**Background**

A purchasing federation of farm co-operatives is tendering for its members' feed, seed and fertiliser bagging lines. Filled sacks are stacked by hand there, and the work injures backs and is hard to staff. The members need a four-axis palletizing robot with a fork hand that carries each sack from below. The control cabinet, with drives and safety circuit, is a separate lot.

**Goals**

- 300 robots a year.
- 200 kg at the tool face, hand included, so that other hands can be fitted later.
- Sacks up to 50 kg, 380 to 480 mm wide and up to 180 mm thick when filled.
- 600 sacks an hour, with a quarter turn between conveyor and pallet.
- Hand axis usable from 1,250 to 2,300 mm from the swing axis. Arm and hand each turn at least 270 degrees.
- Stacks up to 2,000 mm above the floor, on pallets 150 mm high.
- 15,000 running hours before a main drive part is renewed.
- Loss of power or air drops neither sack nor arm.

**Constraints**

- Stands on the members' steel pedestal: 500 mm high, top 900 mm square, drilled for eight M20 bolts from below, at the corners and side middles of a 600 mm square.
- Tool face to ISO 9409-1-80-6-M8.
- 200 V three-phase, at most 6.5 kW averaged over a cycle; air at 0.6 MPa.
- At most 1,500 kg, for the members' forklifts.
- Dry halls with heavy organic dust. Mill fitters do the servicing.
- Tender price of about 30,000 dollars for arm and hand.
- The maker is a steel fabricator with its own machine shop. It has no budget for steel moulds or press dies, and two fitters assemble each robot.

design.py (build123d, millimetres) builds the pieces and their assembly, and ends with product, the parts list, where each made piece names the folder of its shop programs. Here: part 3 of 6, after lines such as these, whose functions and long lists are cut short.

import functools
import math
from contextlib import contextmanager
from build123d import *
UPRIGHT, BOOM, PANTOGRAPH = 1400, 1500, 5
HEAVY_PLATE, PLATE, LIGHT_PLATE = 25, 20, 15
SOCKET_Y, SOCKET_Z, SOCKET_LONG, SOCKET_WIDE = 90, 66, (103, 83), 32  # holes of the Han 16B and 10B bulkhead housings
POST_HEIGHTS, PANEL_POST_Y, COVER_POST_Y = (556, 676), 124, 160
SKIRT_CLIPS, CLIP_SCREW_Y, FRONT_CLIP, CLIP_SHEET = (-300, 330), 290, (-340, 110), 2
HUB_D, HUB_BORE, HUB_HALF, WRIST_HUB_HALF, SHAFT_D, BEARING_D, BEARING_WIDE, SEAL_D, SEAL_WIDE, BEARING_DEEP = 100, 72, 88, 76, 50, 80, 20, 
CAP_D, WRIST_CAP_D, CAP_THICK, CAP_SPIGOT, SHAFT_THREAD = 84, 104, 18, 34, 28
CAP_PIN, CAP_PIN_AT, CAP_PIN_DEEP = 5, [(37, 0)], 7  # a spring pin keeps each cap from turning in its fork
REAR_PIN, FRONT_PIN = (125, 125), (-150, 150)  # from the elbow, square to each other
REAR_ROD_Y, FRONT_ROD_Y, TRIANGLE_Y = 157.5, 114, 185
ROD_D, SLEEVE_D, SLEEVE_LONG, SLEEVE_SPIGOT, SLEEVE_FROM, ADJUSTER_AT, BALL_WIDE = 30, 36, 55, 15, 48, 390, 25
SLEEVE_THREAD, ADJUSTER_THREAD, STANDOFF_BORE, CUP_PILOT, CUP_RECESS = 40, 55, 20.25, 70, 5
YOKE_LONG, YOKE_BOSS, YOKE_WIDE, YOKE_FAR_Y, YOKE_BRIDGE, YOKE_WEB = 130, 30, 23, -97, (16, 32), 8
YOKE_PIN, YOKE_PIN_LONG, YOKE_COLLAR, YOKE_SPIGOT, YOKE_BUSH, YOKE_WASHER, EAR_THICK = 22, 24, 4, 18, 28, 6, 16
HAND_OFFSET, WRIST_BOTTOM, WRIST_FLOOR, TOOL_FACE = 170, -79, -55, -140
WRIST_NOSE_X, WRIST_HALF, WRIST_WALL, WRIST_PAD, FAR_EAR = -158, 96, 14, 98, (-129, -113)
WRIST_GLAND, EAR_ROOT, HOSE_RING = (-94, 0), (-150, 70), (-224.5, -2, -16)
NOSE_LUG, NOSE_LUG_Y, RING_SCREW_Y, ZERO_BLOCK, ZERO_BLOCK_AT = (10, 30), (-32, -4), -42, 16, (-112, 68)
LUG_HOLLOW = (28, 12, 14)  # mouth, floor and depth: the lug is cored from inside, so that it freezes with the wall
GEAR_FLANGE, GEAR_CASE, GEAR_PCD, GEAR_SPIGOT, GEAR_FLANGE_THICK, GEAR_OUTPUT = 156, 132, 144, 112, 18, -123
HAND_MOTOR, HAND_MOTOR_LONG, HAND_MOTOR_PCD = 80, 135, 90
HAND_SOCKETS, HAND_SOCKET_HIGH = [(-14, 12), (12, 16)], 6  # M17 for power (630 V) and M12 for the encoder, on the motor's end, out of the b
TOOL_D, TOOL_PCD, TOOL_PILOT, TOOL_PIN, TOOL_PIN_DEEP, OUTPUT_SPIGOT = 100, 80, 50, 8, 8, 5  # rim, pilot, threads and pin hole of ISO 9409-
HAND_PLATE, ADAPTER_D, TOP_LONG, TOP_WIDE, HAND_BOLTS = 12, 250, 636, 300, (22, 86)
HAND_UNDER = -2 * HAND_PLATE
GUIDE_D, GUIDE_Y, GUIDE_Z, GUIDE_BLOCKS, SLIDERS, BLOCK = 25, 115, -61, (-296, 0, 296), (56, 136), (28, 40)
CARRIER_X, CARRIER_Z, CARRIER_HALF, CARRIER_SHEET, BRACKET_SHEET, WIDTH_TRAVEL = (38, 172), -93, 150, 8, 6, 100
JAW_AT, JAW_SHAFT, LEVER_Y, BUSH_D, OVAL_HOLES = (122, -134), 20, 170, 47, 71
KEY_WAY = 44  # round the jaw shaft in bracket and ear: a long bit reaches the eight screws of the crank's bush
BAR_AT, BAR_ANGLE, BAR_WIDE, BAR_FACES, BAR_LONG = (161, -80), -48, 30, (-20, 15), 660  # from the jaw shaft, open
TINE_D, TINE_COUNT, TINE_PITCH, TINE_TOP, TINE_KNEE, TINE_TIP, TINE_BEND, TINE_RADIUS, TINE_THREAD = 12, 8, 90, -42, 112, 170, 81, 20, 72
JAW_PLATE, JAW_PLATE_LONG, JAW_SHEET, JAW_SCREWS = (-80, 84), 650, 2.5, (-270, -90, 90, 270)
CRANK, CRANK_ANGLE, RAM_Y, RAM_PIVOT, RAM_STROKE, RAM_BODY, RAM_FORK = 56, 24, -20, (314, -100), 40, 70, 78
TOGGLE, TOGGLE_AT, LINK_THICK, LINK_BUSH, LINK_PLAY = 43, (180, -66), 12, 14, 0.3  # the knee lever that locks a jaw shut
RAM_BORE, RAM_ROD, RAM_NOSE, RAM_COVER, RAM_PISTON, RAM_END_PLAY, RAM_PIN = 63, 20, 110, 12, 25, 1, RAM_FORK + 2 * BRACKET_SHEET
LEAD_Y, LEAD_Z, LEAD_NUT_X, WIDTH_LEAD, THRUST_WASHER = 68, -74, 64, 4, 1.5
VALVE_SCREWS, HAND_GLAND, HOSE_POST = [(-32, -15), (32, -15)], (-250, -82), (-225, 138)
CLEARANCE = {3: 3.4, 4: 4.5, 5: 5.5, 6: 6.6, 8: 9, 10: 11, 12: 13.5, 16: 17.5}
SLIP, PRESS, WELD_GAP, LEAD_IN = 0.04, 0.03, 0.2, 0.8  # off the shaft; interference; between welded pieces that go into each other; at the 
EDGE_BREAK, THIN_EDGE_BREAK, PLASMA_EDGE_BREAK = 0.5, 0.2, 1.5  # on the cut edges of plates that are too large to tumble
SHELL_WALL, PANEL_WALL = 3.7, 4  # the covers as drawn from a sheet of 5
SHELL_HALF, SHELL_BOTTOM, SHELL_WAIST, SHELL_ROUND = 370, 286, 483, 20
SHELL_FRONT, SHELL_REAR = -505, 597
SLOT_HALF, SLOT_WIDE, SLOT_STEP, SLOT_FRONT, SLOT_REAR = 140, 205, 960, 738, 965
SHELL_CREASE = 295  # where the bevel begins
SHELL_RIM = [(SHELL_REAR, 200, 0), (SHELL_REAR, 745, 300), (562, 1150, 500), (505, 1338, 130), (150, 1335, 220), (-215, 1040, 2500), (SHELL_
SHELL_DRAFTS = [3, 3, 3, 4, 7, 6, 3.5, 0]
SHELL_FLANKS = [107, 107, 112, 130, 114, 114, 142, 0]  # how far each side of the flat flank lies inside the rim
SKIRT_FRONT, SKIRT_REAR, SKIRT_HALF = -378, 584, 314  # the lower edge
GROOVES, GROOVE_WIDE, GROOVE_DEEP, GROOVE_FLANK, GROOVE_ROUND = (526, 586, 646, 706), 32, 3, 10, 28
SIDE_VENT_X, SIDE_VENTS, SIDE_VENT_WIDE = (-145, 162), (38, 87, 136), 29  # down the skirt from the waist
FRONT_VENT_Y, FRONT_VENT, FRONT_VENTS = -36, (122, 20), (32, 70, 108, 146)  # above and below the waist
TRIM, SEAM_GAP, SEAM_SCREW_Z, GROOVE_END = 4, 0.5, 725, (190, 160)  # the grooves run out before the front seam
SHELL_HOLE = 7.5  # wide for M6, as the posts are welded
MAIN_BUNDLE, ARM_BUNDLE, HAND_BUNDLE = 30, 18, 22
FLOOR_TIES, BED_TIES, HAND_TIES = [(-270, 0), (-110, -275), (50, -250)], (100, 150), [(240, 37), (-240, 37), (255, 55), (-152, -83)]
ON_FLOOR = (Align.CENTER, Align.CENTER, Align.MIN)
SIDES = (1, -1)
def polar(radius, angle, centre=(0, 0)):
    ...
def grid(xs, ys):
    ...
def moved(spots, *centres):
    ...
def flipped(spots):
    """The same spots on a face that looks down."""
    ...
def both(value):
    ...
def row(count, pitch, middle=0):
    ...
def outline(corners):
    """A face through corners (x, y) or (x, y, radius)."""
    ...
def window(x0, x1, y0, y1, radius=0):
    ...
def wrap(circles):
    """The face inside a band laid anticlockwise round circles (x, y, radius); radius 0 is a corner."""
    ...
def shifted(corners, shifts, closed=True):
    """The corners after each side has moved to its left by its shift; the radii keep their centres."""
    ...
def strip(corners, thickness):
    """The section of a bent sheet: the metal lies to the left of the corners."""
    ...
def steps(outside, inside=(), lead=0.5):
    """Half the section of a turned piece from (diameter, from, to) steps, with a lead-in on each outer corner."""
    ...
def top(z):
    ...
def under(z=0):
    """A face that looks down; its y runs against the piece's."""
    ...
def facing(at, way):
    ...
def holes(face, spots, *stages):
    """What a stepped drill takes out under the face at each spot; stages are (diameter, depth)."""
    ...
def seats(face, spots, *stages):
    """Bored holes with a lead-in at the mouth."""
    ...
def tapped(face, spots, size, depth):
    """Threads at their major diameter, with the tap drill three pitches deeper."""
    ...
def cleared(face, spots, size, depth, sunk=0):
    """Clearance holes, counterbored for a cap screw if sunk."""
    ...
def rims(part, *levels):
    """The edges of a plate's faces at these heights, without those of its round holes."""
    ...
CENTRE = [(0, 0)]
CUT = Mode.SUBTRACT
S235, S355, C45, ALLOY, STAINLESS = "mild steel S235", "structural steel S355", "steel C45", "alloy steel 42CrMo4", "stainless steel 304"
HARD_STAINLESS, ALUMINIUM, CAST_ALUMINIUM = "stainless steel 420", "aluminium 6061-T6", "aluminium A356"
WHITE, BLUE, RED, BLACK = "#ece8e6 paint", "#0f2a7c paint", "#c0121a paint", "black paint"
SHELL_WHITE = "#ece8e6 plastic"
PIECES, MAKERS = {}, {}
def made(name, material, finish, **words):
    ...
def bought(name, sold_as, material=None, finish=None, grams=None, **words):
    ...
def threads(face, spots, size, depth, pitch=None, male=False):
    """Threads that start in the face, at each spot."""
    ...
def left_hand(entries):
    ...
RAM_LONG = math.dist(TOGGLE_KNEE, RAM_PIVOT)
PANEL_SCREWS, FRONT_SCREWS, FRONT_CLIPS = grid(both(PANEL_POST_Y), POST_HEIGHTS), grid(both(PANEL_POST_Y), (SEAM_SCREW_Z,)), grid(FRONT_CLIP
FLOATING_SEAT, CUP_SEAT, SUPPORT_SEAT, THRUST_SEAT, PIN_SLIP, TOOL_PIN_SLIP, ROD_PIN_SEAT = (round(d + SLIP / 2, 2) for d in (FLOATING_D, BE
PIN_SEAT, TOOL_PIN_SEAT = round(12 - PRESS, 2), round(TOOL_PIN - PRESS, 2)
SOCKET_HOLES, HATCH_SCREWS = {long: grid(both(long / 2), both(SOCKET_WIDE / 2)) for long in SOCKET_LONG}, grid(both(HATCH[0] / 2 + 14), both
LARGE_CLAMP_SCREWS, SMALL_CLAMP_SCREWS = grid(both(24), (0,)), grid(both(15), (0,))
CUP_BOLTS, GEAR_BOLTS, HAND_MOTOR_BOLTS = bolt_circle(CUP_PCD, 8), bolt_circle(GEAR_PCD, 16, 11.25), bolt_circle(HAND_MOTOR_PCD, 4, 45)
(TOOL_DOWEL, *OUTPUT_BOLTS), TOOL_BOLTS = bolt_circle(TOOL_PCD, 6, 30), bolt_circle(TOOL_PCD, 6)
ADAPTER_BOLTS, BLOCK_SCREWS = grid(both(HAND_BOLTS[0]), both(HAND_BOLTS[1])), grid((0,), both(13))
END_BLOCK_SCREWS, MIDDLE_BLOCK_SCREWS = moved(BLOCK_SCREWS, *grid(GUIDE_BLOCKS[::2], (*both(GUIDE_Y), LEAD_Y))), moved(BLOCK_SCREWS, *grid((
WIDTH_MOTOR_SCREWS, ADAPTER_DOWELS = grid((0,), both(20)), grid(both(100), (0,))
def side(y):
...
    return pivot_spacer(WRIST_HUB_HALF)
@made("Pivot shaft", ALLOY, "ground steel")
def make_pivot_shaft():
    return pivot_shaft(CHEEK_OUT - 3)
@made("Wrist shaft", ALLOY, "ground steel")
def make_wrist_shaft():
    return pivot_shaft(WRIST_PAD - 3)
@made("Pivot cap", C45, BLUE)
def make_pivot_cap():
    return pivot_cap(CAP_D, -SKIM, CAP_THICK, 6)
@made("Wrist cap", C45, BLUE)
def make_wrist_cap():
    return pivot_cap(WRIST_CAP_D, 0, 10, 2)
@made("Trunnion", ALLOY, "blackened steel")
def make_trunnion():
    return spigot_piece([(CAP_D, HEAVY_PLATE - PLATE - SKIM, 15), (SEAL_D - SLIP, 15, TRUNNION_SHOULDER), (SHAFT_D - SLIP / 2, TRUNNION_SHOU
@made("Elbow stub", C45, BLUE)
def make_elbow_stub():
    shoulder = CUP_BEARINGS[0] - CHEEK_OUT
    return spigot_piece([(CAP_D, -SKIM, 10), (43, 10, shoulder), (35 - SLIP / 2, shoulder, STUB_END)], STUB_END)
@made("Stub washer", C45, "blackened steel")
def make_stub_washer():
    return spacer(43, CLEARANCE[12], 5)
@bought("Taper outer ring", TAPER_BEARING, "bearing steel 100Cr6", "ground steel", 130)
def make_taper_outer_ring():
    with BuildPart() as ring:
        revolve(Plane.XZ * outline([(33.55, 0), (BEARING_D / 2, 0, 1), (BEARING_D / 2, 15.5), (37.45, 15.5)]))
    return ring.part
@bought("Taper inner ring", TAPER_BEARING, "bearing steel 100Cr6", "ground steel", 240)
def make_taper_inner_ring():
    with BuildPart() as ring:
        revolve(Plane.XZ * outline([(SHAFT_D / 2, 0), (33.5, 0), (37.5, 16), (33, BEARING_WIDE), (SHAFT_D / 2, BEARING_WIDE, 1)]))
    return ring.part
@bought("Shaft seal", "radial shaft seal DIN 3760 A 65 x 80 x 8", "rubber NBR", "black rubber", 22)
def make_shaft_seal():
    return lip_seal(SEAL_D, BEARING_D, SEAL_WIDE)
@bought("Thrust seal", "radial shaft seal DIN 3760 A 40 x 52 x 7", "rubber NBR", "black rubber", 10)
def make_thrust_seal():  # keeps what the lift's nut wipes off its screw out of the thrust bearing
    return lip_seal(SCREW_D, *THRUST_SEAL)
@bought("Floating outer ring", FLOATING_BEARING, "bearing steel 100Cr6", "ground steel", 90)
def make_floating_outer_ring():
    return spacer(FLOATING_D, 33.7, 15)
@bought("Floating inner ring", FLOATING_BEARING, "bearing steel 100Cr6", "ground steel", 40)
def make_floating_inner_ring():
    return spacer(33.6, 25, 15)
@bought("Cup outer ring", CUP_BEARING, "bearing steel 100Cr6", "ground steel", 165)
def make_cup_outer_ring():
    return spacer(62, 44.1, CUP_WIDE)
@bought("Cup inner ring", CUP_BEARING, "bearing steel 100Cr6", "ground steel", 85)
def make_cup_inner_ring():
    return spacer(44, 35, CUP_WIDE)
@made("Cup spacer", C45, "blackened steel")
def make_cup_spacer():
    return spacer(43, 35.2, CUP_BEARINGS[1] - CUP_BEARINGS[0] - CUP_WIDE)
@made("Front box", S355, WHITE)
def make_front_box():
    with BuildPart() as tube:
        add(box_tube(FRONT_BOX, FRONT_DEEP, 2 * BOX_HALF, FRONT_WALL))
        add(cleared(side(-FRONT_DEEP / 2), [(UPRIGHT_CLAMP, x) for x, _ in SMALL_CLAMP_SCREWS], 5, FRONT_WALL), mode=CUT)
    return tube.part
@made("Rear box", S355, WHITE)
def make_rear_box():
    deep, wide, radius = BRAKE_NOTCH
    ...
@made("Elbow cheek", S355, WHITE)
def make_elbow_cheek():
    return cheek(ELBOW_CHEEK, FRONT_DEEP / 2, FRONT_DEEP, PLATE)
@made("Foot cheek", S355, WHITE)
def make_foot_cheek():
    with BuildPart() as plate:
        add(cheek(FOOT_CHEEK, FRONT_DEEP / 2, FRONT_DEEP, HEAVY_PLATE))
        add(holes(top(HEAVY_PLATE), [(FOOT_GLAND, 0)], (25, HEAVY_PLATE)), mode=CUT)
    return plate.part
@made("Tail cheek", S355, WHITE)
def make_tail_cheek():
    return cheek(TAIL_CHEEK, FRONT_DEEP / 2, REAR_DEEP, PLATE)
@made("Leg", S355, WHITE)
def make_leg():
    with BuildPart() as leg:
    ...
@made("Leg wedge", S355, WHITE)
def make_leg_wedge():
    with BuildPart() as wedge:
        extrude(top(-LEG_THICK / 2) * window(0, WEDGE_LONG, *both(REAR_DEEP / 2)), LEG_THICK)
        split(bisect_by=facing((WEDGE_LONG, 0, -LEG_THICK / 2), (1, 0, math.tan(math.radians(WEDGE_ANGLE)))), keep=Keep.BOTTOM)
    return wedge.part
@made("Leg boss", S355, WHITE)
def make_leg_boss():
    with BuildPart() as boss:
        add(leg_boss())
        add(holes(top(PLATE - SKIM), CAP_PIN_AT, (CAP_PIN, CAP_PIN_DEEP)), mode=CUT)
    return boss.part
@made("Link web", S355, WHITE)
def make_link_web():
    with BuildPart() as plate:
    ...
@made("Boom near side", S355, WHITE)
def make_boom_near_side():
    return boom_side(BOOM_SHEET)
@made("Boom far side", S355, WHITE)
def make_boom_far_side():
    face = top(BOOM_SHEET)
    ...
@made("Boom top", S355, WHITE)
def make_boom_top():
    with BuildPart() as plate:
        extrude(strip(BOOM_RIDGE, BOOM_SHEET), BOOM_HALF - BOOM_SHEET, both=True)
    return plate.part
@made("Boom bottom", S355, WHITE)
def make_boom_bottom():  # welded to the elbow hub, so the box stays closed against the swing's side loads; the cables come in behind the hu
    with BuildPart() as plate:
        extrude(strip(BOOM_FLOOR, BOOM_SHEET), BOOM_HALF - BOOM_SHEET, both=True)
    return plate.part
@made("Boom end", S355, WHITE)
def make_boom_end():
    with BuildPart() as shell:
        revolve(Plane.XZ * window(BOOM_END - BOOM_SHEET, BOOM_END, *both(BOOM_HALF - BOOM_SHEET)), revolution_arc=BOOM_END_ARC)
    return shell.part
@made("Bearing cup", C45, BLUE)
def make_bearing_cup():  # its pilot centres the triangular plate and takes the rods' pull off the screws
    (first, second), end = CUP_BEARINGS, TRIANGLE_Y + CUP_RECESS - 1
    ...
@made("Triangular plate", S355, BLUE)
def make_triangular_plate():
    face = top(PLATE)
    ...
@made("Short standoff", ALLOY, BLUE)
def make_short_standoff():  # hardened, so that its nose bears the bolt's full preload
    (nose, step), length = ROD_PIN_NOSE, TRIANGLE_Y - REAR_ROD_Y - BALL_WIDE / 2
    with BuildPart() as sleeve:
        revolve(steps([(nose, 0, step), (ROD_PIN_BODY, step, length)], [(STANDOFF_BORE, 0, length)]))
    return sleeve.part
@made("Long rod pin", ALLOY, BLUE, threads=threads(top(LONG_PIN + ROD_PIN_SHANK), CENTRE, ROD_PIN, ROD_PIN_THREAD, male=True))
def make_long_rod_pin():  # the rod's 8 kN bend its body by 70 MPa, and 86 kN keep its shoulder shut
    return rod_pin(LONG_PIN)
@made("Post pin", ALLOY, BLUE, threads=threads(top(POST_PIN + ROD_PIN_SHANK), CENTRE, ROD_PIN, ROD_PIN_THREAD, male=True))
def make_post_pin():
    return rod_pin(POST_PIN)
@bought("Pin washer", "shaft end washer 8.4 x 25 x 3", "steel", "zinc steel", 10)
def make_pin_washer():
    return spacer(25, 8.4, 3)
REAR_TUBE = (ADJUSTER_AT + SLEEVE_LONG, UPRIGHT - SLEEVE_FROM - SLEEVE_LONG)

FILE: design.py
FRONT_TUBE = (YOKE_LONG + 20 + SLEEVE_LONG, BOOM - SLEEVE_FROM - SLEEVE_LONG)
ADJUSTER = (SLEEVE_FROM + 38, ADJUSTER_AT + 32)


def rod_tube(ends):
    with BuildPart() as tube:
        revolve(steps([(ROD_D, *ends)], [(ROD_D - 4, *ends)], lead=0))
    return tube.part


@made("Rear rod", S235, BLUE)
def make_rear_rod():
    return rod_tube(REAR_TUBE)


@made("Front rod", S235, BLUE)
def make_front_rod():
    return rod_tube(FRONT_TUBE)


@made("Rod sleeve", S235, BLUE, threads=threads(top(SLEEVE_THREAD), CENTRE, 20, SLEEVE_THREAD, 1.5))
def make_rod_sleeve():
    end = SLEEVE_LONG + SLEEVE_SPIGOT
    with BuildPart() as sleeve:
        revolve(steps([(SLEEVE_D, 0, SLEEVE_LONG), (ROD_D - 4 - WELD_GAP, SLEEVE_LONG, end)], lead=1))
        add(holes(under(), CENTRE, (20, SLEEVE_THREAD), (18.5, end)), mode=CUT)
    return sleeve.part


@made("Left-hand sleeve", S235, BLUE, threads=left_hand(threads(top(SLEEVE_THREAD), CENTRE, 20, SLEEVE_THREAD, 1.5)))
def make_left_hand_sleeve():  # at each rod's upper end: the tube is a turnbuckle of 3 mm a turn, which levels the hand
    with BuildPart() as sleeve:
        add(make_rod_sleeve())
    return sleeve.part


@made("Rod adjuster", C45, BLUE, threads=threads(top(ADJUSTER[0] + ADJUSTER_THREAD), CENTRE, 20, ADJUSTER_THREAD, 1.5, True) + threads(top(ADJUSTER[1]), CENTRE, 20, ADJUSTER_THREAD, 1.5, True))
def make_rod_adjuster():
    with BuildPart() as bar:
        revolve(steps([(20, *ADJUSTER)]))
    return bar.part


@bought("Coupling nut", "hexagon coupling nut M20x1.5 x 70", "steel", "zinc steel", 260, threads=threads(top(70), CENTRE, 20, 70, 1.5))
def make_coupling_nut():
    return hexagon_nut(20, 70)


@bought("Yoke stud", "stud M20x1.5 x 80", "steel", "zinc steel", 180, threads=threads(top(80), CENTRE, 20, 80, 1.5, True))
def make_yoke_stud():
    with BuildPart() as stud:
        revolve(steps([(20, 0, 80)]))
    return stud.part


ROD_END = "steel-on-PTFE spherical joint head, bore 20, male shank M20x1.5"


@bought("Rod end", ROD_END, "zinc steel", "zinc steel", 246, threads=threads(across(78), CENTRE, 20, 47, 1.5, True))
def make_rod_end():
    with BuildPart() as eye:
        Cylinder(25, 18)
        add(holes(across(78), CENTRE, (20, 50), (17, 58)))
        Sphere(17.5, mode=CUT)
    return eye.part


@bought("Rod end ball", ROD_END, "bearing steel", "chrome", 94)
def make_rod_end_ball():
    with BuildPart() as ball:
        Sphere(17.46)
        Box(40, 40, BALL_WIDE, mode=Mode.INTERSECT)
        Cylinder(10, BALL_WIDE, mode=CUT)
    return ball.part


LEFT_ROD_END = ROD_END + " left-hand"
bought("Left-hand rod end", LEFT_ROD_END, "zinc steel", "zinc steel", 246, threads=left_hand(PIECES["Rod end"]["threads"]))(make_rod_end)
bought("Left-hand rod end ball", LEFT_ROD_END, "bearing steel", "chrome", 94)(make_rod_end_ball)


def yoke_casting():
    """x along the rod. The bridge arches over the boom from the far boss to the rod's socket, and a web stiffens the arch."""
    low, high = YOKE_BRIDGE
    near, far = FRONT_ROD_Y, YOKE_FAR_Y
    with BuildPart() as yoke:
        extrude(top(near) * wrap([(0, 0, YOKE_BOSS), (95, -18, 0), (95, high, 0)]), YOKE_WIDE / 2, both=True)
        extrude(across(82) * window(-20, high, near - 13.5, near + 13.5, 4), YOKE_LONG - 82)
        extrude(top(far) * wrap([(0, 0, YOKE_BOSS), (58, high - 12, 12)]), YOKE_WIDE / 2, both=True)
        extrude(side(high) * outline([(22, far), (30, far + 35, 40), (86, near - 70, 80), (85, near), (124, near), (116, near - 100, 150), (72, far + 25, 40), (58, far)]), high - low)
        extrude(side(low + YOKE_WEB) * outline([(32, far + 20), (56, near - 40, 20), (100, near - 34), (100, near - 80), (50, far + 20)]), YOKE_WEB)
    return yoke.part


@made("Yoke", CAST_ALUMINIUM, BLUE)
def make_yoke():
    with BuildPart() as yoke:
        add(yoke_casting())
        Cylinder(YOKE_BUSH / 2, 300, mode=CUT)
        add(holes(across(YOKE_LONG), [(0, FRONT_ROD_Y)], (20, 34), (18.5, 39)), mode=CUT)
    return yoke.part


@bought("Yoke bush", "sintered bronze bush ISO 2795 22 x 28 x 22", "sintered bronze", "bronze", 35)
def make_yoke_bush():
    return spacer(YOKE_BUSH + 0.05, YOKE_PIN + 0.02, 22)


@made("Yoke pin", ALLOY, "blackened steel")
def make_yoke_pin():  # its spigot leads the rod's 8 kN into the reamed ear, and a through screw draws its collar down
    end = 1 - YOKE_COLLAR - EAR_THICK
    with BuildPart() as pin:
        revolve(steps([(YOKE_SPIGOT - SLIP / 2, end, -YOKE_COLLAR), (40, -YOKE_COLLAR, 0), (YOKE_PIN - SLIP, 0, YOKE_PIN_LONG)], [(12.2, end, YOKE_PIN_LONG)], lead=0.3))
    return pin.part


@bought("Yoke washer", "heavy washer DIN 7349 13 x 30 x 6, 300 HV", "steel", "blackened steel", 27)
def make_yoke_washer():
    return spacer(30, 13, YOKE_WASHER)


# ---------------------------------------------------------------- wrist: x along the arm, y up, z to the near side
WRIST_PROFILE = [(-258, WRIST_BOTTOM, 0), (-50, WRIST_BOTTOM + 28, 30), (0, 0, 58), (*FRONT_PIN, 34), (-258, 0, 0)]
HAND_AXIS = Plane((-HAND_OFFSET, 0, 0), (1, 0, 0), (0, 1, 0))
CAST_DRAFT = math.tan(math.radians(1.5))


def drafted(circles, *levels):
    """A body on the band round the circles, true at each level and fuller toward the parting at z = 0."""
    fuller = max(map(abs, levels)) * CAST_DRAFT
    return Solid.make_loft([(top(z) * wrap([(x, y, max(r, 2) + fuller - abs(z) * CAST_DRAFT) for x, y, r in circles])).outer_wire() for z in sorted((0, *levels))], ruled=True)


def wrist_plan(half, bottom):
    """An upright body, round in front and open to the rear."""
    return Solid.extrude(side(bottom) * wrap([(WRIST_NOSE_X, 0, half), (150, -half, 0), (150, half, 0)]), (0, 400, 0))


def wrist_outside(stock=0):
    """The housing's outer body, with machining stock on its seats."""
    with BuildPart() as body:
        add(drafted(WRIST_PROFILE, *both(WRIST_HALF + 1)))
        add(wrist_plan(WRIST_HALF, -150), mode=Mode.INTERSECT)
        for circles, z in (([(0, 0, WRIST_CAP_D / 2 + 2)], WRIST_PAD), ([(0, 0, WRIST_CAP_D / 2 + 2)], -WRIST_PAD), ([(*FRONT_PIN, 30)], WRIST_PAD)):
            (x, y, radius), high = circles[0], abs(z) + stock
            add(Solid.make_cone(radius + high * CAST_DRAFT, radius, high, facing((x, y, 0), (0, 0, z))))
        add(drafted([(*EAR_ROOT, 34 - stock * CAST_DRAFT), (*FRONT_PIN, 30 - stock * CAST_DRAFT)], FAR_EAR[0] - stock))
        nose, (low, high) = WRIST_NOSE_X - WRIST_HALF, NOSE_LUG_Y
        add(drafted([(nose - NOSE_LUG[0], low, 0), (nose + 6, low, 0), (nose + 6, high, 0), (nose - NOSE_LUG[0], high, 0)], *both(NOSE_LUG[1] / 2)))
    return body.part

def wrist_room():
    """What the core leaves free: the motor's pocket with its front notch and the lug's hollow, the fork for the boom, and room for the yoke's far arm."""
    half, (mouth, floor, deep) = WRIST_HALF - WRIST_WALL, LUG_HOLLOW
    with BuildPart() as room:
        add(wrist_plan(half, WRIST_FLOOR))
        add(Solid.make_cone(mouth / 2, floor / 2, deep, facing((WRIST_NOSE_X - half + 2, sum(NOSE_LUG_Y) / 2, 0), (-1, 0, 0))))
        extrude(top(-half) * window(-84, 150, -150, 0), 2 * half)
        extrude(across(-300) * outline([(0, -28, 10), (0, 28, 10), (90, 72), (90, -72)]), 110)
        extrude(top(FAR_EAR[1]) * window(-300, 150, 85, 300), -FAR_EAR[1])
        extrude(window(-300, 150, FRONT_PIN[1] - 22, 300), half)  # a flat for the near yoke pin's nut
    return room.part


@made("Wrist housing", CAST_ALUMINIUM, WHITE)
def make_wrist_housing():
    bottom = Plane((-HAND_OFFSET, WRIST_BOTTOM, 0), (1, 0, 0), (0, -1, 0))
    with BuildPart() as housing:
        add(wrist_outside())
        add(wrist_room(), mode=CUT)
        split(bisect_by=bottom, keep=Keep.BOTTOM)
        for face in (top(WRIST_PAD), under(-WRIST_PAD)):
            add(seats(face, CENTRE, (SEAL_D, WRIST_PAD)) + holes(face, CAP_PIN_AT, (CAP_PIN, CAP_PIN_DEEP)), mode=CUT)
        add(seats(bottom, CENTRE, (GEAR_SPIGOT, WRIST_FLOOR - WRIST_BOTTOM)) + tapped(bottom, [*GEAR_BOLTS, (ZERO_BLOCK_AT[0] + HAND_OFFSET, ZERO_BLOCK_AT[1])], 6, 15), mode=CUT)
        add(holes(top(WRIST_PAD), [FRONT_PIN], (YOKE_SPIGOT, 250)) + holes(top(-70), [WRIST_GLAND], (25, 70)), mode=CUT)
        add(holes(facing((WRIST_NOSE_X - WRIST_HALF, RING_SCREW_Y, 0), (-1, 0, 0)), CENTRE, (CLEARANCE[5], WRIST_WALL + 1)), mode=CUT)
    return housing.part


@made("Zero block", C45, "blackened steel")
def make_zero_block():  # the hand's mastering gauge is laid against it
    with BuildPart() as block:
        Box(ZERO_BLOCK, ZERO_BLOCK, ZERO_BLOCK - 4, align=ON_FLOOR)
        add(cleared(top(ZERO_BLOCK - 4), CENTRE, 6, ZERO_BLOCK - 4), mode=CUT)
    return block.part


HAND_REDUCER = "cycloidal reducer 57:1 with moment bearing and motor adapter, 167 N m rated, 412 N m peak"
HAND_SERVO = "AC servo motor 200 V 750 W, 2.4 N m, 3000 rpm, flange 80, with 24 V brake and absolute encoder"


@bought("Hand reducer case", HAND_REDUCER, "steel", WHITE, 3300, threads=threads(top(WRIST_FLOOR), HAND_MOTOR_BOLTS, 6, 15))
def make_hand_reducer_case():
    flange, low = WRIST_BOTTOM - GEAR_FLANGE_THICK, GEAR_OUTPUT + 1
    with BuildPart() as case:
        revolve(steps([(GEAR_CASE, low, flange), (GEAR_FLANGE, flange, WRIST_BOTTOM), (GEAR_SPIGOT - SLIP, WRIST_BOTTOM, WRIST_FLOOR)],
                      [(105.1, low, -89.9), (32.1, -89.9, WRIST_FLOOR - 4), (70, WRIST_FLOOR - 4, WRIST_FLOOR)]))
        add(cleared(top(WRIST_BOTTOM), GEAR_BOLTS, 6, GEAR_FLANGE_THICK) + holes(top(WRIST_FLOOR), HAND_MOTOR_BOLTS, (6, 15)), mode=CUT)
    return case.part


@bought("Hand reducer output", HAND_REDUCER, "steel", "ground steel", 1800, threads=threads(top(GEAR_OUTPUT + 16), OUTPUT_BOLTS, 8, 16))
def make_hand_reducer_output():
    with BuildPart() as output:
        revolve(steps([(TOOL_PILOT - SLIP, GEAR_OUTPUT - OUTPUT_SPIGOT, GEAR_OUTPUT), (105, GEAR_OUTPUT, -90)]))
        add(holes(top(GEAR_OUTPUT + TOOL_PIN_DEEP), [TOOL_DOWEL], (TOOL_PIN_SLIP, TOOL_PIN_DEEP)), mode=CUT)
        add(holes(top(-90), CENTRE, (32.1, 15)) + holes(top(GEAR_OUTPUT + 16), OUTPUT_BOLTS, (8, 16)), mode=CUT)
    return output.part


@bought("Hand reducer input", HAND_REDUCER, "steel", "ground steel", 200)
def make_hand_reducer_input():
    with BuildPart() as gear:
        revolve(steps([(32, -104.9, WRIST_FLOOR - 5)], [(19, -104.9, WRIST_FLOOR - 5)]))
        extrude(window(0, 12.3, -3, 3), -110, mode=CUT)
    return gear.part


@bought("Hand servo stator", HAND_SERVO, "steel", BLACK, 2600)
def make_hand_servo_stator():
    with BuildPart() as stator:
        for corner, high in ((5, 8), (24, HAND_MOTOR_LONG - 25)):
            with BuildSketch() as square:
                Rectangle(HAND_MOTOR, HAND_MOTOR)
                chamfer(square.vertices(), corner)
            extrude(amount=high)
        revolve(steps([(70 - SLIP, -3, HAND_MOTOR_LONG)], lead=1))
        for spot, size in zip(HAND_SOCKETS, (17, 12)):
            add(holes(top(HAND_MOTOR_LONG + HAND_SOCKET_HIGH), [spot], (size, HAND_SOCKET_HIGH)))
        revolve(steps([(19.1, -3, 15), (41, 15, 75)], lead=0), mode=CUT)
        add(cleared(top(8), HAND_MOTOR_BOLTS, 6, 8), mode=CUT)
    return stator.part


@bought("Hand servo rotor", HAND_SERVO, "steel", "bright steel", 700)
def make_hand_servo_rotor():
    with BuildPart() as rotor:
        revolve(steps([(19, -40, 15.1), (40, 15.1, 74.9)]))
        extrude(top(-36) * window(0, 12, -3, 3), 25)  # its key
    return rotor.part


@made("Tool flange", C45, WHITE)
def make_tool_flange():
    thick = GEAR_OUTPUT - TOOL_FACE
    with BuildPart() as flange:
        add(spacer(TOOL_D, TOOL_PILOT, thick))
        add(cleared(under(), flipped(OUTPUT_BOLTS), 8, thick, sunk=9) + holes(under(), TOOL_BOLTS, (8, thick)), mode=CUT)
        add(holes(under(), flipped([TOOL_DOWEL]), (TOOL_PIN_SLIP, TOOL_PIN_DEEP), (TOOL_PIN_SEAT, thick)), mode=CUT)  # the hand's pin slips in below; the reducer's is pressed in above
    return flange.part


# ---------------------------------------------------------------- fork hand
@made("Adapter plate", ALUMINIUM, "aluminium")
def make_adapter_plate():
    with BuildPart() as plate:
        Cylinder(ADAPTER_D / 2, HAND_PLATE, align=ON_FLOOR)
        add(cleared(top(HAND_PLATE), TOOL_BOLTS, 8, HAND_PLATE) + holes(top(HAND_PLATE), ADAPTER_BOLTS, (10, HAND_PLATE)), mode=CUT)
        add(seats(top(HAND_PLATE), CENTRE, (TOOL_PILOT, HAND_PLATE)) + holes(top(HAND_PLATE), [TOOL_DOWEL, *ADAPTER_DOWELS], (TOOL_PIN_SEAT, HAND_PLATE)), mode=CUT)
    return plate.part


@made("Centring ring", C45, "blackened steel")
def make_centring_ring():
    return spacer(TOOL_PILOT - SLIP, 40, HAND_PLATE + GEAR_OUTPUT - OUTPUT_SPIGOT - TOOL_FACE - 0.2)


@made("Top plate", ALUMINIUM, "aluminium")
def make_top_plate():
    face = top(HAND_PLATE)
    with BuildPart() as plate:
        extrude(window(*both(TOP_LONG / 2), *both(TOP_WIDE / 2), 4), HAND_PLATE)
        for way in SIDES:
            extrude(window(way * 140, way * 225, -72, 72, 15), HAND_PLATE, mode=CUT)
        chamfer(rims(plate, 0, HAND_PLATE), EDGE_BREAK)
        add(cleared(face, END_BLOCK_SCREWS, 6, HAND_PLATE) + cleared(face, MIDDLE_BLOCK_SCREWS, 6, HAND_PLATE, sunk=6.5), mode=CUT)
        add(cleared(face, ADAPTER_BOLTS, 10, HAND_PLATE) + holes(face, TOOL_BOLTS, (15, HAND_PLATE)) + holes(face, ADAPTER_DOWELS, (TOOL_PIN_SLIP, HAND_PLATE)), mode=CUT)
        add(holes(face, VALVE_SCREWS + HAND_TIES, (5, HAND_PLATE)) + holes(face, [HAND_GLAND], (32, HAND_PLATE)) + holes(face, [HOSE_POST], (10.2, HAND_PLATE)), mode=CUT)
    return plate.part


def hand_block(wide, low, high, bore, screwed_at):
    """z along the bore, y up; its screws come from the face at screwed_at."""
    way = math.copysign(1, screwed_at)
    with BuildPart() as block:
        extrude(window(*both(wide / 2), low, high), BLOCK[0] / 2, both=True)
        add(seats(top(BLOCK[0] / 2), CENTRE, (bore, BLOCK[0])), mode=CUT)
        add(tapped(Plane((0, screwed_at, 0), (0, 0, 1), (0, way, 0)), BLOCK_SCREWS, 6, 15 if way > 0 else 12), mode=CUT)
    return block.part


@made("Rod block", ALUMINIUM, "aluminium")
def make_rod_block():
    with BuildPart() as block:
        add(hand_block(BLOCK[1], -25, HAND_UNDER - GUIDE_Z, GUIDE_D + SLIP, HAND_UNDER - GUIDE_Z))
        add(holes(side(-25), CENTRE, (6, 14)), mode=CUT)
    return block.part


@made("Slider", ALUMINIUM, "aluminium")
def make_slider():
    return hand_block(BLOCK[1], CARRIER_Z - GUIDE_Z, 24, GUIDE_D + 3, CARRIER_Z - GUIDE_Z)


@made("Screw block", ALUMINIUM, "aluminium")
def make_screw_block():
    with BuildPart() as block:
        add(hand_block(50, -30, HAND_UNDER - LEAD_Z, 14, HAND_UNDER - LEAD_Z))
        add(cleared(top(BLOCK[0] / 2), WIDTH_MOTOR_SCREWS, 5, BLOCK[0]), mode=CUT)
    return block.part


@made("Guide rod", "hardened shaft steel", "chrome")
def make_guide_rod():
    with BuildPart() as rod:
        revolve(steps([(GUIDE_D, *both(GUIDE_BLOCKS[2] + BLOCK[0] / 2))], lead=1))
    return rod.part


def wrapped_bush(bore, diameter, length=25):
    with BuildPart() as bush:
        revolve(steps([(diameter + PRESS, *both(length / 2))], [(bore + 0.06, *both(length / 2))], lead=0.3))
    return bush.part


@bought("Slider bush", "wrapped PTFE-lined bush 25 x 28 x 25", "steel, bronze and PTFE", "bronze", 24)
def make_slider_bush():
    return wrapped_bush(GUIDE_D, GUIDE_D + 3)


@bought("Screw bush", "wrapped PTFE-lined bush 12 x 14 x 25", "steel, bronze and PTFE", "bronze", 8)
def make_screw_bush():
    return wrapped_bush(12, 14)


@bought("Thrust washer", "PTFE-lined thrust washer 12 x 24 x 1.5", "steel, bronze and PTFE", "bronze", 4)
def make_thrust_washer():
    return spacer(24, 12.2, THRUST_WASHER)


CARRIER_LINE = [(CARRIER_HALF, JAW_AT[1] - 34), (CARRIER_HALF, CARRIER_Z, 2 * CARRIER_SHEET), (-CARRIER_HALF, CARRIER_Z, 2 * CARRIER_SHEET), (-CARRIER_HALF, JAW_AT[1] - 34)]


@made("Carrier", S355, RED)
def make_carrier():
    (inner, outer), low, ears = CARRIER_X, CARRIER_LINE[0][1], side(-CARRIER_HALF)
    with BuildPart() as carrier:
        extrude(across(inner) * strip(CARRIER_LINE, CARRIER_SHEET), outer - inner)
        extrude(side(0) * outline([(inner, 0), (inner, CARRIER_Z - 22), (inner + 38, low, 15), (outer, low, 20), (outer, 0)]), 200, both=True, mode=Mode.INTERSECT)
        extrude(top(CARRIER_Z) * window(JAW_AT[0] + 6, outer + 20, *both(RAM_PIN / 2 - RAM_Y + 3), 6), -CARRIER_SHEET, mode=CUT)  # room for the knee lever
        extrude(top(CARRIER_Z) * window(JAW_AT[0] - 18, outer, *both(13 - RAM_Y), 3), -CARRIER_SHEET, mode=CUT)  # and for the crank
        add(cleared(top(CARRIER_Z), moved(BLOCK_SCREWS, *grid(SLIDERS, both(GUIDE_Y)), *grid((LEAD_NUT_X,), both(LEAD_Y))), 6, CARRIER_SHEET), mode=CUT)
        add(holes(ears, [JAW_AT], (KEY_WAY, 2 * CARRIER_HALF)) + holes(ears, moved(grid(both(OVAL_HOLES / 2), (0,)), JAW_AT), (CLEARANCE[8], 2 * CARRIER_HALF)), mode=CUT)
    return carrier.part


@made("Cylinder bracket", S235, RED)
def make_cylinder_bracket():
    roof, (x, z), (ear, high), low = CARRIER_Z - CARRIER_SHEET, RAM_PIVOT, TOGGLE_AT, JAW_AT[1] - 38
    with BuildPart() as bracket:
        extrude(outline([(42, roof), (42, roof - 12, 4), (100, low, 15), (150, low, 30), (x + 15, z - 15, 10), (x + 15, z + 14, 10), (ear + 45, z + 8, 20),
                         (ear + 12, high + 15, 10), (ear - 12, high + 15, 10), (JAW_AT[0] + 10, roof)]), BRACKET_SHEET)
        add(holes(top(BRACKET_SHEET), [RAM_PIVOT, TOGGLE_AT], (12, BRACKET_SHEET)) + holes(top(BRACKET_SHEET), [JAW_AT], (KEY_WAY, BRACKET_SHEET)), mode=CUT)
    return bracket.part


@made("Jaw shaft", "hardened shaft steel", "bright steel")
def make_jaw_shaft():
    with BuildPart() as shaft:
        revolve(steps([(JAW_SHAFT, *both(LEVER_Y + PLATE + 6))], lead=1))
    return shaft.part


BAR = Pos(*BAR_AT) * Rot(0, 0, BAR_ANGLE)  # x down the tines, y outward


def on_bar(along, outward, radius=0):
    return (*tuple((BAR * Pos(along, outward)).position)[:2], radius)


@made("Jaw lever", C45, RED)
def make_jaw_lever():
    seat, (inner, outer) = -BAR_WIDE / 2, BAR_FACES
    with BuildPart() as lever:
        with BuildSketch():
            Circle(35)
            add(outline([polar(35, 112), polar(35, -62), (58, -6, 10), on_bar(-85, inner + 2, 20), on_bar(seat, inner + 2), on_bar(seat, outer), on_bar(12, outer),
                         on_bar(12, outer + 10, 4), on_bar(-22, outer + 12, 15), on_bar(-60, 12, 30), (56, 60, 18)]))
        extrude(amount=PLATE)
        add(seats(top(PLATE), CENTRE, (BUSH_D, PLATE)), mode=CUT)
        add(tapped(Plane(BAR * Pos(seat, -2, PLATE / 2) * Rot(0, 90, 0)), CENTRE, 10, 24), mode=CUT)
    return lever.part


@made("Crank", C45, RED)
def make_crank():  # necked, so that the knee passes
    with BuildPart() as crank:
        with BuildSketch() as shape:
            Circle(34)
            add(wrap([(0, 0, 20), (CRANK, 0, 12)]))
            fillet(shape.vertices().filter_by_position(Axis.X, 20, 33), 6)
        extrude(amount=PLATE)
        add(seats(top(PLATE), CENTRE, (BUSH_D, PLATE)) + holes(top(PLATE), [(CRANK, 0)], (PIN_SEAT, PLATE)), mode=CUT)
    return crank.part


@made("Toggle link", S355, RED)
def make_toggle_link():  # at the stroke's end the knee stands past its dead centre, so the load holds the jaw shut, with or without air
    with BuildPart() as link:
        extrude(wrap([(0, 0, 12), (TOGGLE, 0, 12)]), LINK_THICK)
        add(holes(top(LINK_THICK), [(0, 0), (TOGGLE, 0)], (14, LINK_THICK)), mode=CUT)
    return link.part


@bought("Link bush", "sintered bronze bush 12 x 14 x 14", "sintered bronze", "bronze", 4)
def make_link_bush():  # its ends keep the links apart
    return wrapped_bush(12, 14, LINK_BUSH)


@bought("Locking bush", "keyless locking assembly 20 x 47 x 20, 270 N m", "steel", "zinc steel", 230)
def make_locking_bush():
    with BuildPart() as bush:
        add(spacer(BUSH_D + SLIP, JAW_SHAFT - SLIP, PLATE))  # as its screws spread it
        with BuildSketch(top(PLATE)):
            with PolarLocations(17, 8):
                Circle(5)
                RegularPolygon(2.5, 6, major_radius=False, mode=CUT)
        extrude(amount=6)
    return bush.part


OVAL_BEARING = "oval flange bearing unit, bore 20, holes 71 apart"


@bought("Oval housing", OVAL_BEARING, "zinc", "zinc steel", 150)
def make_oval_housing():
    with BuildPart() as housing:
        extrude(wrap([(0, 0, 27), (OVAL_HOLES / 2, 0, 10), (0, 0, 27), (-OVAL_HOLES / 2, 0, 10)]), 9)
        Cylinder(25, 18, align=ON_FLOOR)
        Cylinder(14.05, 40, mode=CUT)
        add(cleared(top(9), grid(both(OVAL_HOLES / 2), (0,)), 8, 9), mode=CUT)
    return housing.part


@bought("Oval inner ring", OVAL_BEARING, "bearing steel", "ground steel", 50)
def make_oval_inner_ring():
    return spacer(28, JAW_SHAFT, LEVER_Y - CARRIER_HALF - 1)


TINES = row(TINE_COUNT, TINE_PITCH)


@made("Tine bar", ALUMINIUM, "aluminium")
def make_tine_bar():
    face = across(BAR_WIDE / 2)
    with BuildPart() as bar:
        extrude(window(*both(BAR_WIDE / 2), *BAR_FACES), BAR_LONG / 2, both=True)
        add(holes(face, grid((0,), TINES), (TINE_D + 0.5, BAR_WIDE)) + cleared(face, grid((-2,), both(LEVER_Y + PLATE / 2)), 10, BAR_WIDE), mode=CUT)
        add(tapped(side(BAR_FACES[0]), grid((0,), JAW_SCREWS), 6, 17), mode=CUT)
    return bar.part


@made("Tine", HARD_STAINLESS, "polished stainless steel", threads=threads(across(TINE_TOP + TINE_THREAD), CENTRE, TINE_D, TINE_THREAD, male=True))
def make_tine():
    with BuildPart() as tine:
        with BuildLine() as path:
            FilletPolyline((TINE_TOP, 0), (TINE_KNEE, 0), polar(TINE_TIP, -TINE_BEND, (TINE_KNEE, 0)), radius=TINE_RADIUS)
        with BuildSketch(across(TINE_TOP)):
            Circle(TINE_D / 2)
        sweep(path=path.line)
        chamfer(tine.faces().filter_by(GeomType.PLANE).edges(), 1.5)
    return tine.part


@made("Jaw plate", STAINLESS, "stainless steel")
def make_jaw_plate():
    with BuildPart() as plate:
        with BuildSketch():
            add(window(*JAW_PLATE, *both(JAW_PLATE_LONG / 2), 4))
            with Locations(*grid((JAW_PLATE[1],), TINES)):
                SlotOverall(44, 36, mode=CUT)  # notches that clear the tines' knees
        extrude(amount=JAW_SHEET)
        chamfer(rims(plate, 0, JAW_SHEET), EDGE_BREAK)
        add(cleared(top(JAW_SHEET), grid((0,), JAW_SCREWS), 6, JAW_SHEET), mode=CUT)
    return plate.part


AIR_CYLINDER = "compact double-acting air cylinder, bore 63, stroke 40, rear eye, rod eye, 24 V position switch"
RAM_PORTS = (60, 44)


@bought("Cylinder body", AIR_CYLINDER, "aluminium", "dark grey paint", 1300)
def make_cylinder_body():
    """x from the rear eye to the knee, y up."""
    with BuildPart() as body:
        add(holes(across(RAM_NOSE), CENTRE, (RAM_BODY, RAM_NOSE - 18)))
        extrude(wrap([(0, 0, 13), (20, -13, 0), (20, 13, 0)]), (RAM_FORK - RAM_END_PLAY) / 2, both=True)
        extrude(window(RAM_PORTS[0], RAM_NOSE - 10, 20, RAM_PORTS[1] + 8), 15, both=True)
        Cylinder(6.02, RAM_FORK, mode=CUT)
        add(holes(across(RAM_NOSE), CENTRE, (RAM_ROD + 0.1, RAM_COVER), (RAM_BORE, RAM_COVER + RAM_STROKE + RAM_PISTON)), mode=CUT)
    return body.part


@bought("Cylinder rod", AIR_CYLINDER, "steel", "chrome", 600)
def make_cylinder_rod():
    neck = RAM_LONG - 22
    stem = neck - RAM_NOSE + RAM_COVER
    with BuildPart() as rod:
        add(holes(across(neck), CENTRE, (RAM_ROD, stem), (RAM_BORE - 0.1, stem + RAM_PISTON)))
        extrude(wrap([(RAM_LONG, 0, 11), (neck - 1, RAM_ROD / 2 + 0.5, 0), (neck - 1, -RAM_ROD / 2 - 0.5, 0)]), PLATE / 2 + 0.1, both=True)
        add(holes(top(20), [(RAM_LONG, 0)], (PIN_SEAT, 40)), mode=CUT)
    return rod.part


WIDTH_SCREW = "right and left hand lead screw Tr16x4 with two bronze nuts"
WIDTH_MOTOR = "DC gear motor 24 V 30 W, 150 rpm, 1.5 N m, hollow D shaft, with encoder"
SCREW_SHOULDER, HAND_END = GUIDE_BLOCKS[2] - BLOCK[0] / 2 - THRUST_WASHER - 0.1, GUIDE_BLOCKS[2] + BLOCK[0] / 2


@bought("Width screw", WIDTH_SCREW, "steel", "bright steel", 850,
        threads=threads(top(SCREW_SHOULDER), CENTRE, 16, SCREW_SHOULDER - 10, WIDTH_LEAD, True) + threads(top(-10), CENTRE, 16, SCREW_SHOULDER - 10, WIDTH_LEAD, True))
def make_width_screw():
    with BuildPart() as screw:
        revolve(steps([(12, -HAND_END, -SCREW_SHOULDER), (16, *both(SCREW_SHOULDER)), (12, SCREW_SHOULDER, HAND_END + 22)]))
        extrude(top(HAND_END) * window(5, 10, -10, 10), 30, mode=CUT)
    return screw.part


NUT_FOOT = Plane((0, CARRIER_Z - LEAD_Z, 0), (0, 0, 1), (0, -1, 0))


@bought("Width nut", WIDTH_SCREW, "bronze", "bronze", 290, threads=threads(top(15), CENTRE, 16, 30, WIDTH_LEAD) + threads(NUT_FOOT, BLOCK_SCREWS, 6, 13))
def make_width_nut():
    with BuildPart() as nut:
        extrude(window(-19, 19, CARRIER_Z - LEAD_Z, 15), 15, both=True)
        Cylinder(8, 30, mode=CUT)
        add(holes(NUT_FOOT, BLOCK_SCREWS, (6, 13)), mode=CUT)
    return nut.part


@bought("Width motor", WIDTH_MOTOR, "steel", "dark grey paint", 900, threads=threads(top(10), WIDTH_MOTOR_SCREWS, 5, 10))
def make_width_motor():
    with BuildPart() as motor:
        revolve(steps([(56, 0, 62), (60, 62, 84), (40, 84, 88)], lead=1))
        add(holes(under(), CENTRE, (20.1, 30)) + holes(under(), WIDTH_MOTOR_SCREWS, (5, 10)), mode=CUT)
    return motor.part


@bought("Width motor shaft", WIDTH_MOTOR, "steel", "bright steel", 60)
def make_width_motor_shaft():
    with BuildPart() as shaft:
        revolve(steps([(20, 1, 29.9)], [(12, 1, 29.9)], lead=0))
        extrude(top(1) * window(5, 7, -5, 5), 28.9)
    return shaft.part


@bought("Hose post", "polyurethane round cord 10, 90 Shore A, cut to length 132", "polyurethane rubber", "#d8dce0 plastic", 13)
def make_hose_post():
    with BuildPart() as post:
        revolve(steps([(10, -HAND_PLATE, 120)]))
    return post.part


# ---------------------------------------------------------------- shell: x along the arm, y up, z outward
def skirt_plane(waist, foot):
    """A facet under the waist, through two (x, z) on the waist and one on the lower edge; its y runs up."""
    a, b = (Vector(x, SHELL_WAIST, z) for x, z in waist)
    return Plane(a, x_dir=b - a, z_dir=(Vector(foot[0], SHELL_BOTTOM, foot[1]) - a).cross(b - a))


SIDE_SKIRT = skirt_plane([(0, SHELL_HALF), (1, SHELL_HALF)], (0, SKIRT_HALF))
FRONT_SKIRT = skirt_plane([(SHELL_FRONT, 0), (SHELL_FRONT, 1)], (SKIRT_FRONT, 0))
SHELL_SLOPES = [math.tan(math.radians(angle)) for angle in SHELL_DRAFTS]


@functools.cache
def shell_core():
    """The sharp-edged solid that lies one corner radius under the shell's face, and the face's plan at the waist."""
    leans = [slope * (SHELL_CREASE - SLOT_HALF) for slope in SHELL_SLOPES]
    bevels = [(flank - lean) / (SHELL_HALF - SHELL_CREASE) for flank, lean in zip(SHELL_FLANKS, leans)]
    levels = [(z, [slope * (z - SLOT_HALF) + SHELL_ROUND * math.hypot(1, slope) for slope in SHELL_SLOPES], 1) for z in (SLOT_HALF - 20, SHELL_CREASE - 0.55 * SHELL_ROUND)]
    levels.append((SHELL_HALF - SHELL_ROUND, [flank + SHELL_ROUND * (math.hypot(1, bevel) - bevel) for flank, bevel in zip(SHELL_FLANKS, bevels)], 0.5))
    sections = {z: [(x, y, radius and (radius - SHELL_ROUND) * rounding) for (x, y, _), (_, _, radius) in zip(shifted(SHELL_RIM, shifts), SHELL_RIM)] for z, shifts, rounding in levels}
    plan = [(corners[0][0], z) for z, corners in sections.items()] + [(corners[-1][0], z) for z, corners in reversed(sections.items())]
    feet = [(SKIRT_REAR, SLOT_HALF), (SHELL_REAR - SHELL_FLANKS[0], SKIRT_HALF), (0, SKIRT_HALF), (SKIRT_FRONT + 12, SKIRT_HALF), (SKIRT_FRONT, SLOT_HALF)]
    waist = [corner[:2] for corner in shifted(plan, [-SHELL_ROUND] * len(plan), closed=False)]
    with BuildPart() as core:
        loft([top(z) * outline(corners) for z, corners in sections.items()], ruled=True)
        for a, b, foot in zip(waist, waist[1:], feet):
            split(bisect_by=skirt_plane([b, a], foot).offset(-SHELL_ROUND), keep=Keep.BOTTOM)
        split(bisect_by=facing((0, SHELL_BOTTOM + 2, SHELL_HALF), (0, 1, -SHELL_SLOPES[0])))
    return core.part, waist


@functools.cache
def shell_body(inset):
    """Half the shell as a solid, inset under its outer face; it runs on past the rim and the lower edge."""
    core, waist = shell_core()
    lip, floor = GROOVE_WIDE / 2, GROOVE_WIDE / 2 - GROOVE_FLANK
    valley = [(-lip - 8, 0.15, 0), (-lip, 0.15, GROOVE_ROUND), (-floor, -GROOVE_DEEP, GROOVE_ROUND), (floor, -GROOVE_DEEP, GROOVE_ROUND), (lip, 0.15, GROOVE_ROUND), (lip + 8, 0.15, 0)]
    groove = outline([*shifted(valley, [-inset] * len(valley), closed=False), (lip + 8, 5), (-lip - 8, 5)])
    run_out = [(SHELL_FRONT + SHELL_SLOPES[6] * (y - SLOT_HALF) - rise, y) for y, rise in zip(GROOVE_END, (0, 2 * GROOVE_DEEP))]
    with BuildPart() as body:
        add(core)
        offset(amount=SHELL_ROUND - inset)
        with BuildLine(Plane.XZ) as belt:
            FilletPolyline(*waist[:-1], *run_out, radius=SHELL_ROUND)
        path = belt.wire()
        furrow = sweep(Plane(path @ 0, x_dir=(0, -1, 0), z_dir=path % 0) * groove, path, mode=Mode.PRIVATE)
        add([Pos(0, height) * furrow for height in GROOVES], mode=CUT)
    return body.part


def side_vent(down):
    return Pos(SIDE_SKIRT.from_local_coords((0, -down))) * window(*SIDE_VENT_X, *both(SIDE_VENT_WIDE / 2), 6)


@functools.cache
def cover_half():
    with BuildPart() as cover:
        add(shell_body(0))
        add(shell_body(SHELL_WALL), mode=CUT)
        split(bisect_by=top(SLOT_HALF))
        split(bisect_by=facing((0, SHELL_BOTTOM, 0), (0, 1, 0)))
        for down in SIDE_VENTS:
            extrude(side_vent(down), 12, both=True, mode=CUT)
        for face in (*map(cover_end, POST_HEIGHTS), cover_end(SEAM_SCREW_Z, -1)):
            add(holes(face.offset(SHELL_WALL), CENTRE, (SHELL_HOLE, SHELL_WALL)), mode=CUT)
    return cover.part


def clip_line(flare, overhang, wall):
    """From the screw under the platform to a skirt that begins overhang further out, and flares out to the waist."""
    lean = math.atan2(flare, SHELL_WAIST - SHELL_BOTTOM)
    corner = (overhang - wall / math.cos(lean), 0)
    return [(-14, 0), (*corner, 2 * CLIP_SHEET), polar(32, 90 - math.degrees(lean), corner)]


CLIP_LINE = clip_line(SHELL_HALF - SKIRT_HALF, SKIRT_HALF - CLIP_SCREW_Y, SHELL_WALL)
FRONT_CLIP_LINE = clip_line(SKIRT_FRONT - SHELL_FRONT, FRONT_CLIP[0] - SKIRT_FRONT, PANEL_WALL)


def skirt_clip(line):  # bonded inside the skirt and screwed under the platform
    with BuildPart() as clip:
        extrude(strip(line, CLIP_SHEET), 20, both=True)
        add(cleared(side(0), CENTRE, 6, CLIP_SHEET), mode=CUT)
    return clip.part


@made("Skirt clip", "aluminium 5052-H32", "aluminium")
def make_skirt_clip():
    return skirt_clip(CLIP_LINE)


@made("Front clip", "aluminium 5052-H32", "aluminium")
def make_front_clip():
    return skirt_clip(FRONT_CLIP_LINE)


TAB_DRAFT = SHELL_DRAFTS[6]
TAB_CORNER = (SLOT_HALF - PANEL_POST_Y + (PANEL_WALL - SHELL_WALL / math.cos(math.radians(TAB_DRAFT))) / SHELL_SLOPES[6], 0)
TAB_LINE = [(-10, 0), (*TAB_CORNER, 2 * CLIP_SHEET), polar(26, TAB_DRAFT, TAB_CORNER)]


@made("Cover tab", "aluminium 5052-H32", "aluminium")
def make_cover_tab():  # screwed inside a cover's front edge, and clamped on a post by the front panel's screw
    with BuildPart() as tab:
        extrude(strip(TAB_LINE, CLIP_SHEET), 9, both=True)
        wing = Plane(Pos(*TAB_CORNER) * Rot(0, 0, TAB_DRAFT) * side(0).location)
        add(holes(side(0), CENTRE, (SHELL_HOLE, CLIP_SHEET)) + cleared(wing, [(COVER_POST_Y - PANEL_POST_Y - TAB_CORNER[0], 0)], 6, CLIP_SHEET), mode=CUT)
    return tab.part


@made("Near cover", "ABS", SHELL_WHITE, inside="black plastic")
def make_near_cover():
    with BuildPart() as cover:
        add(cover_half())
        extrude(window(-600, 700, SLOT_STEP, 1400), SLOT_WIDE, mode=CUT)  # the slot widens for the levelling rod
    return cover.part


@made("Far cover", "ABS", SHELL_WHITE, inside="black plastic")
def make_far_cover():
    with BuildPart() as cover:
        add(cover_half())
        mirror(about=Plane.YZ, mode=Mode.REPLACE)
    return cover.part


# The strips between the covers are bent from flat sheet, since one half would be too deep to draw
FRONT_LINE = [(SHELL_FRONT, SLOT_FRONT), (SHELL_FRONT, SHELL_WAIST, SHELL_ROUND), (SKIRT_FRONT, SHELL_BOTTOM)]
REAR_LEAN = (SHELL_REAR - SHELL_RIM[2][0]) / (SHELL_RIM[2][1] - SHELL_RIM[1][1])
REAR_LINE = [(SKIRT_REAR, SHELL_BOTTOM), (SHELL_REAR, SHELL_WAIST, SHELL_ROUND), SHELL_RIM[1], (SHELL_REAR - REAR_LEAN * (SLOT_REAR - SHELL_RIM[1][1]), SLOT_REAR)]
FRONT_FACE = Plane((SHELL_FRONT, SHELL_WAIST, 0), (0, 0, 1), (-1, 0, 0))


@made("Front panel", "ABS", SHELL_WHITE)
def make_front_panel():
    with BuildPart() as panel:
        extrude(strip(FRONT_LINE, PANEL_WALL), SLOT_HALF - SEAM_GAP, both=True)
        for face, way in ((FRONT_FACE, 1), (FRONT_SKIRT, -1)):
            with BuildSketch(face):
                with Locations(*[(-FRONT_VENT_Y, way * along) for along in FRONT_VENTS]):
                    SlotOverall(*FRONT_VENT)
            extrude(amount=-PANEL_WALL, mode=CUT)
        add(holes(across(SHELL_FRONT + PANEL_WALL), [(z, y) for y, z in FRONT_SCREWS], (SHELL_HOLE, PANEL_WALL)), mode=CUT)
    return panel.part


@made("Rear panel", "ABS", SHELL_WHITE)
def make_rear_panel():
    with BuildPart() as panel:
        extrude(strip(REAR_LINE, PANEL_WALL), SLOT_HALF - SEAM_GAP, both=True)
        add(holes(across(SHELL_REAR), [(z, y) for y, z in PANEL_SCREWS], (SHELL_HOLE, PANEL_WALL)), mode=CUT)
    return panel.part


def grille(wide, rows, lines, slot):
    """Slotted sheet behind a set of vents. A finger reaches its outer face, whose edges are broken."""
    mouth = Solid.extrude(top(1 - THIN_EDGE_BREAK) * window(*both(slot / 2 + THIN_EDGE_BREAK), *both(2.5 + THIN_EDGE_BREAK)), (0, 0, 1))
    opening = Solid.extrude(window(*both(slot / 2), *both(2.5)), (0, 0, 1)) + mouth.chamfer(THIN_EDGE_BREAK, None, mouth.edges().group_by(Axis.Z)[0])
    with BuildPart() as sheet:
        extrude(window(*both(wide / 2 + 8), rows[0] - 22, rows[-1] + 22, 3), 1)
        chamfer(rims(sheet, 1), THIN_EDGE_BREAK)
        spots = grid(row(int(wide / (slot + 3)), slot + 3), [y for middle in rows for y in row(lines, 8, middle)])
        add([opening.moved(Pos(*spot)) for spot in spots], mode=CUT)
    return sheet.part

@made("Side grille", "aluminium 5052-H32", "aluminium")
def make_side_grille():
    return grille(SIDE_VENT_X[1] - SIDE_VENT_X[0], SIDE_VENTS, 4, 35)


@made("Front grille", "aluminium 5052-H32", "dark grey paint")
def make_front_grille():
    return grille(FRONT_VENT[0], FRONT_VENTS, 2, 12)


def slot_trim(height, z):
    """Edge trim on the slot's rim, above a height."""
    shifts = [math.tan(math.radians(angle)) * (z - SLOT_HALF) for angle in SHELL_DRAFTS]
    rim = [(x, y, radius) for (x, y, _), (_, _, radius) in zip(shifted(SHELL_RIM, shifts), SHELL_RIM)]
    with BuildPart() as trim:
        extrude(top(z) * strip(shifted(rim, [-2] * len(rim), closed=False), 9), -TRIM)
        split(bisect_by=facing((0, height, 0), (0, 1, 0)))
    return trim.part


EDGE_TRIM = "self-adhesive rubber edge trim 9 x 4, cut to length"


@bought("Far trim", EDGE_TRIM + " 1960", "rubber EPDM", "black rubber", 85)
def make_far_trim():
    with BuildPart() as trim:
        add(slot_trim(SLOT_FRONT + 1, SLOT_HALF))
        extrude(window(0, 700, 0, SLOT_REAR + 1), SLOT_WIDE, mode=CUT)
    return trim.part


@bought("Upper trim", EDGE_TRIM + " 1400", "rubber EPDM", "black rubber", 60)
def make_upper_trim():
    return slot_trim(SLOT_STEP, SLOT_WIDE)


@bought("Lower trim", EDGE_TRIM + " 310", "rubber EPDM", "black rubber", 14)
def make_lower_trim():
    with BuildPart() as trim:
        add(slot_trim(SLOT_FRONT + 1, SLOT_HALF))
        extrude(window(-600, 0, 0, SLOT_STEP), SLOT_WIDE, mode=Mode.INTERSECT)
    return trim.part


@bought("Step trim", EDGE_TRIM + " 60", "rubber EPDM", "black rubber", 3)
def make_step_trim():
    with BuildPart() as trim:
        ledge = make_near_cover().faces().filter_by(Axis.Y).filter_by_position(Axis.Y, SLOT_STEP - 0.1, SLOT_STEP + 0.1).sort_by(Axis.X)[0]
        extrude(ledge, TRIM)
        extrude(top(SLOT_HALF) * window(-600, 0, 0, 1400), SLOT_WIDE - SLOT_HALF - TRIM, mode=Mode.INTERSECT)
    return trim.part


@bought("Seam strip", "self-adhesive PVC cover strip 14 x 2, cut to length 495", "PVC", "#e0d2c4 plastic", 19)
def make_seam_strip():
    with BuildPart() as seam:
        extrude(top(SLOT_HALF) * strip(shifted([corner[:2] for corner in FRONT_LINE], [-2] * 3, closed=False), 2), 7, both=True)
    return seam.part


# ---------------------------------------------------------------- electrics and air
def base_socket(long):
    with BuildPart() as socket:
        extrude(window(*both(long / 2 + 5), -21.5, 21.5, 4), 4)
        extrude(window(*both(long / 2 - 5), -21.5, 21.5, 4), 29)
        extrude(window(*both(long / 2 - 10.5), -17, 17, 3), -16)
        extrude(top(29) * window(*both(long / 2 - 10.5), -17, 17, 3), -12, mode=CUT)
        add(cleared(top(4), SOCKET_HOLES[long], 4, 4), mode=CUT)
    return socket.part


@bought("Power socket", "heavy-duty bulkhead connector 16B, modular, 12 contacts of 40 A and 17 of 10 A", "aluminium", "grey paint", 400)
def make_power_socket():
    return base_socket(SOCKET_LONG[0])


@bought("Signal socket", "heavy-duty bulkhead connector 10B, 42 contacts, 10 A 250 V", "aluminium", "grey paint", 300)
def make_signal_socket():
    return base_socket(SOCKET_LONG[1])


def gland(size, bore, stem, high):
    with BuildPart() as body:
        revolve(steps([(size, -stem, 0), (size + 2, 0, high)], lead=1))
        with BuildSketch():
            RegularPolygon(size / 2 + 2, 6, major_radius=False)
        extrude(amount=6)
        Cylinder(bore / 2, 100, mode=CUT)
    return body.part


@bought("Air bulkhead", "push-in bulkhead union for 8 mm hose, M16x1.5", "brass", "nickel", 35, threads=threads(top(0), CENTRE, 16, 18, 1.5, True))
def make_air_bulkhead():
    return gland(16, 6, 18, 14)


@bought("Arm gland", "cable gland M25x1.5", "brass", "nickel", 50, threads=threads(top(0), CENTRE, 25, 8, 1.5, True))
def make_arm_gland():
    return gland(25, ARM_BUNDLE, 8, 20)


@bought("Hand gland", "conduit gland M32x1.5", "brass", "nickel", 70, threads=threads(top(0), CENTRE, 32, 8, 1.5, True))
def make_hand_gland():
    return gland(32, HAND_BUNDLE, 8, 20)


@bought("Large clamp", "split cable clamp DIN 3015 for the main harness", "PP", "black plastic", 45)
def make_large_clamp():
    with BuildPart() as clamp:
        Box(62, 20, 40, align=ON_FLOOR)
        add(holes(side(-10), [(0, 20)], (MAIN_BUNDLE, 20)) + cleared(top(40), LARGE_CLAMP_SCREWS, 6, 40), mode=CUT)
    return clamp.part


@bought("Small clamp", "split cable clamp with brass inserts M5 for the arm harness", "PA6", "black plastic", 20, threads=threads(top(14), SMALL_CLAMP_SCREWS, 5, 14))
def make_small_clamp():
    with BuildPart() as clamp:
        Box(42, 20, 32, align=ON_FLOOR)
        add(holes(side(-10), [(0, 18)], (ARM_BUNDLE, 20)) + holes(top(14), SMALL_CLAMP_SCREWS, (5, 14)), mode=CUT)
    return clamp.part


RING_FOOT = facing((WRIST_NOSE_X - WRIST_HALF + WRIST_WALL - HOSE_RING[0] + 0.1, RING_SCREW_Y - HOSE_RING[1], -HOSE_RING[2]), (-1, 0, 0))
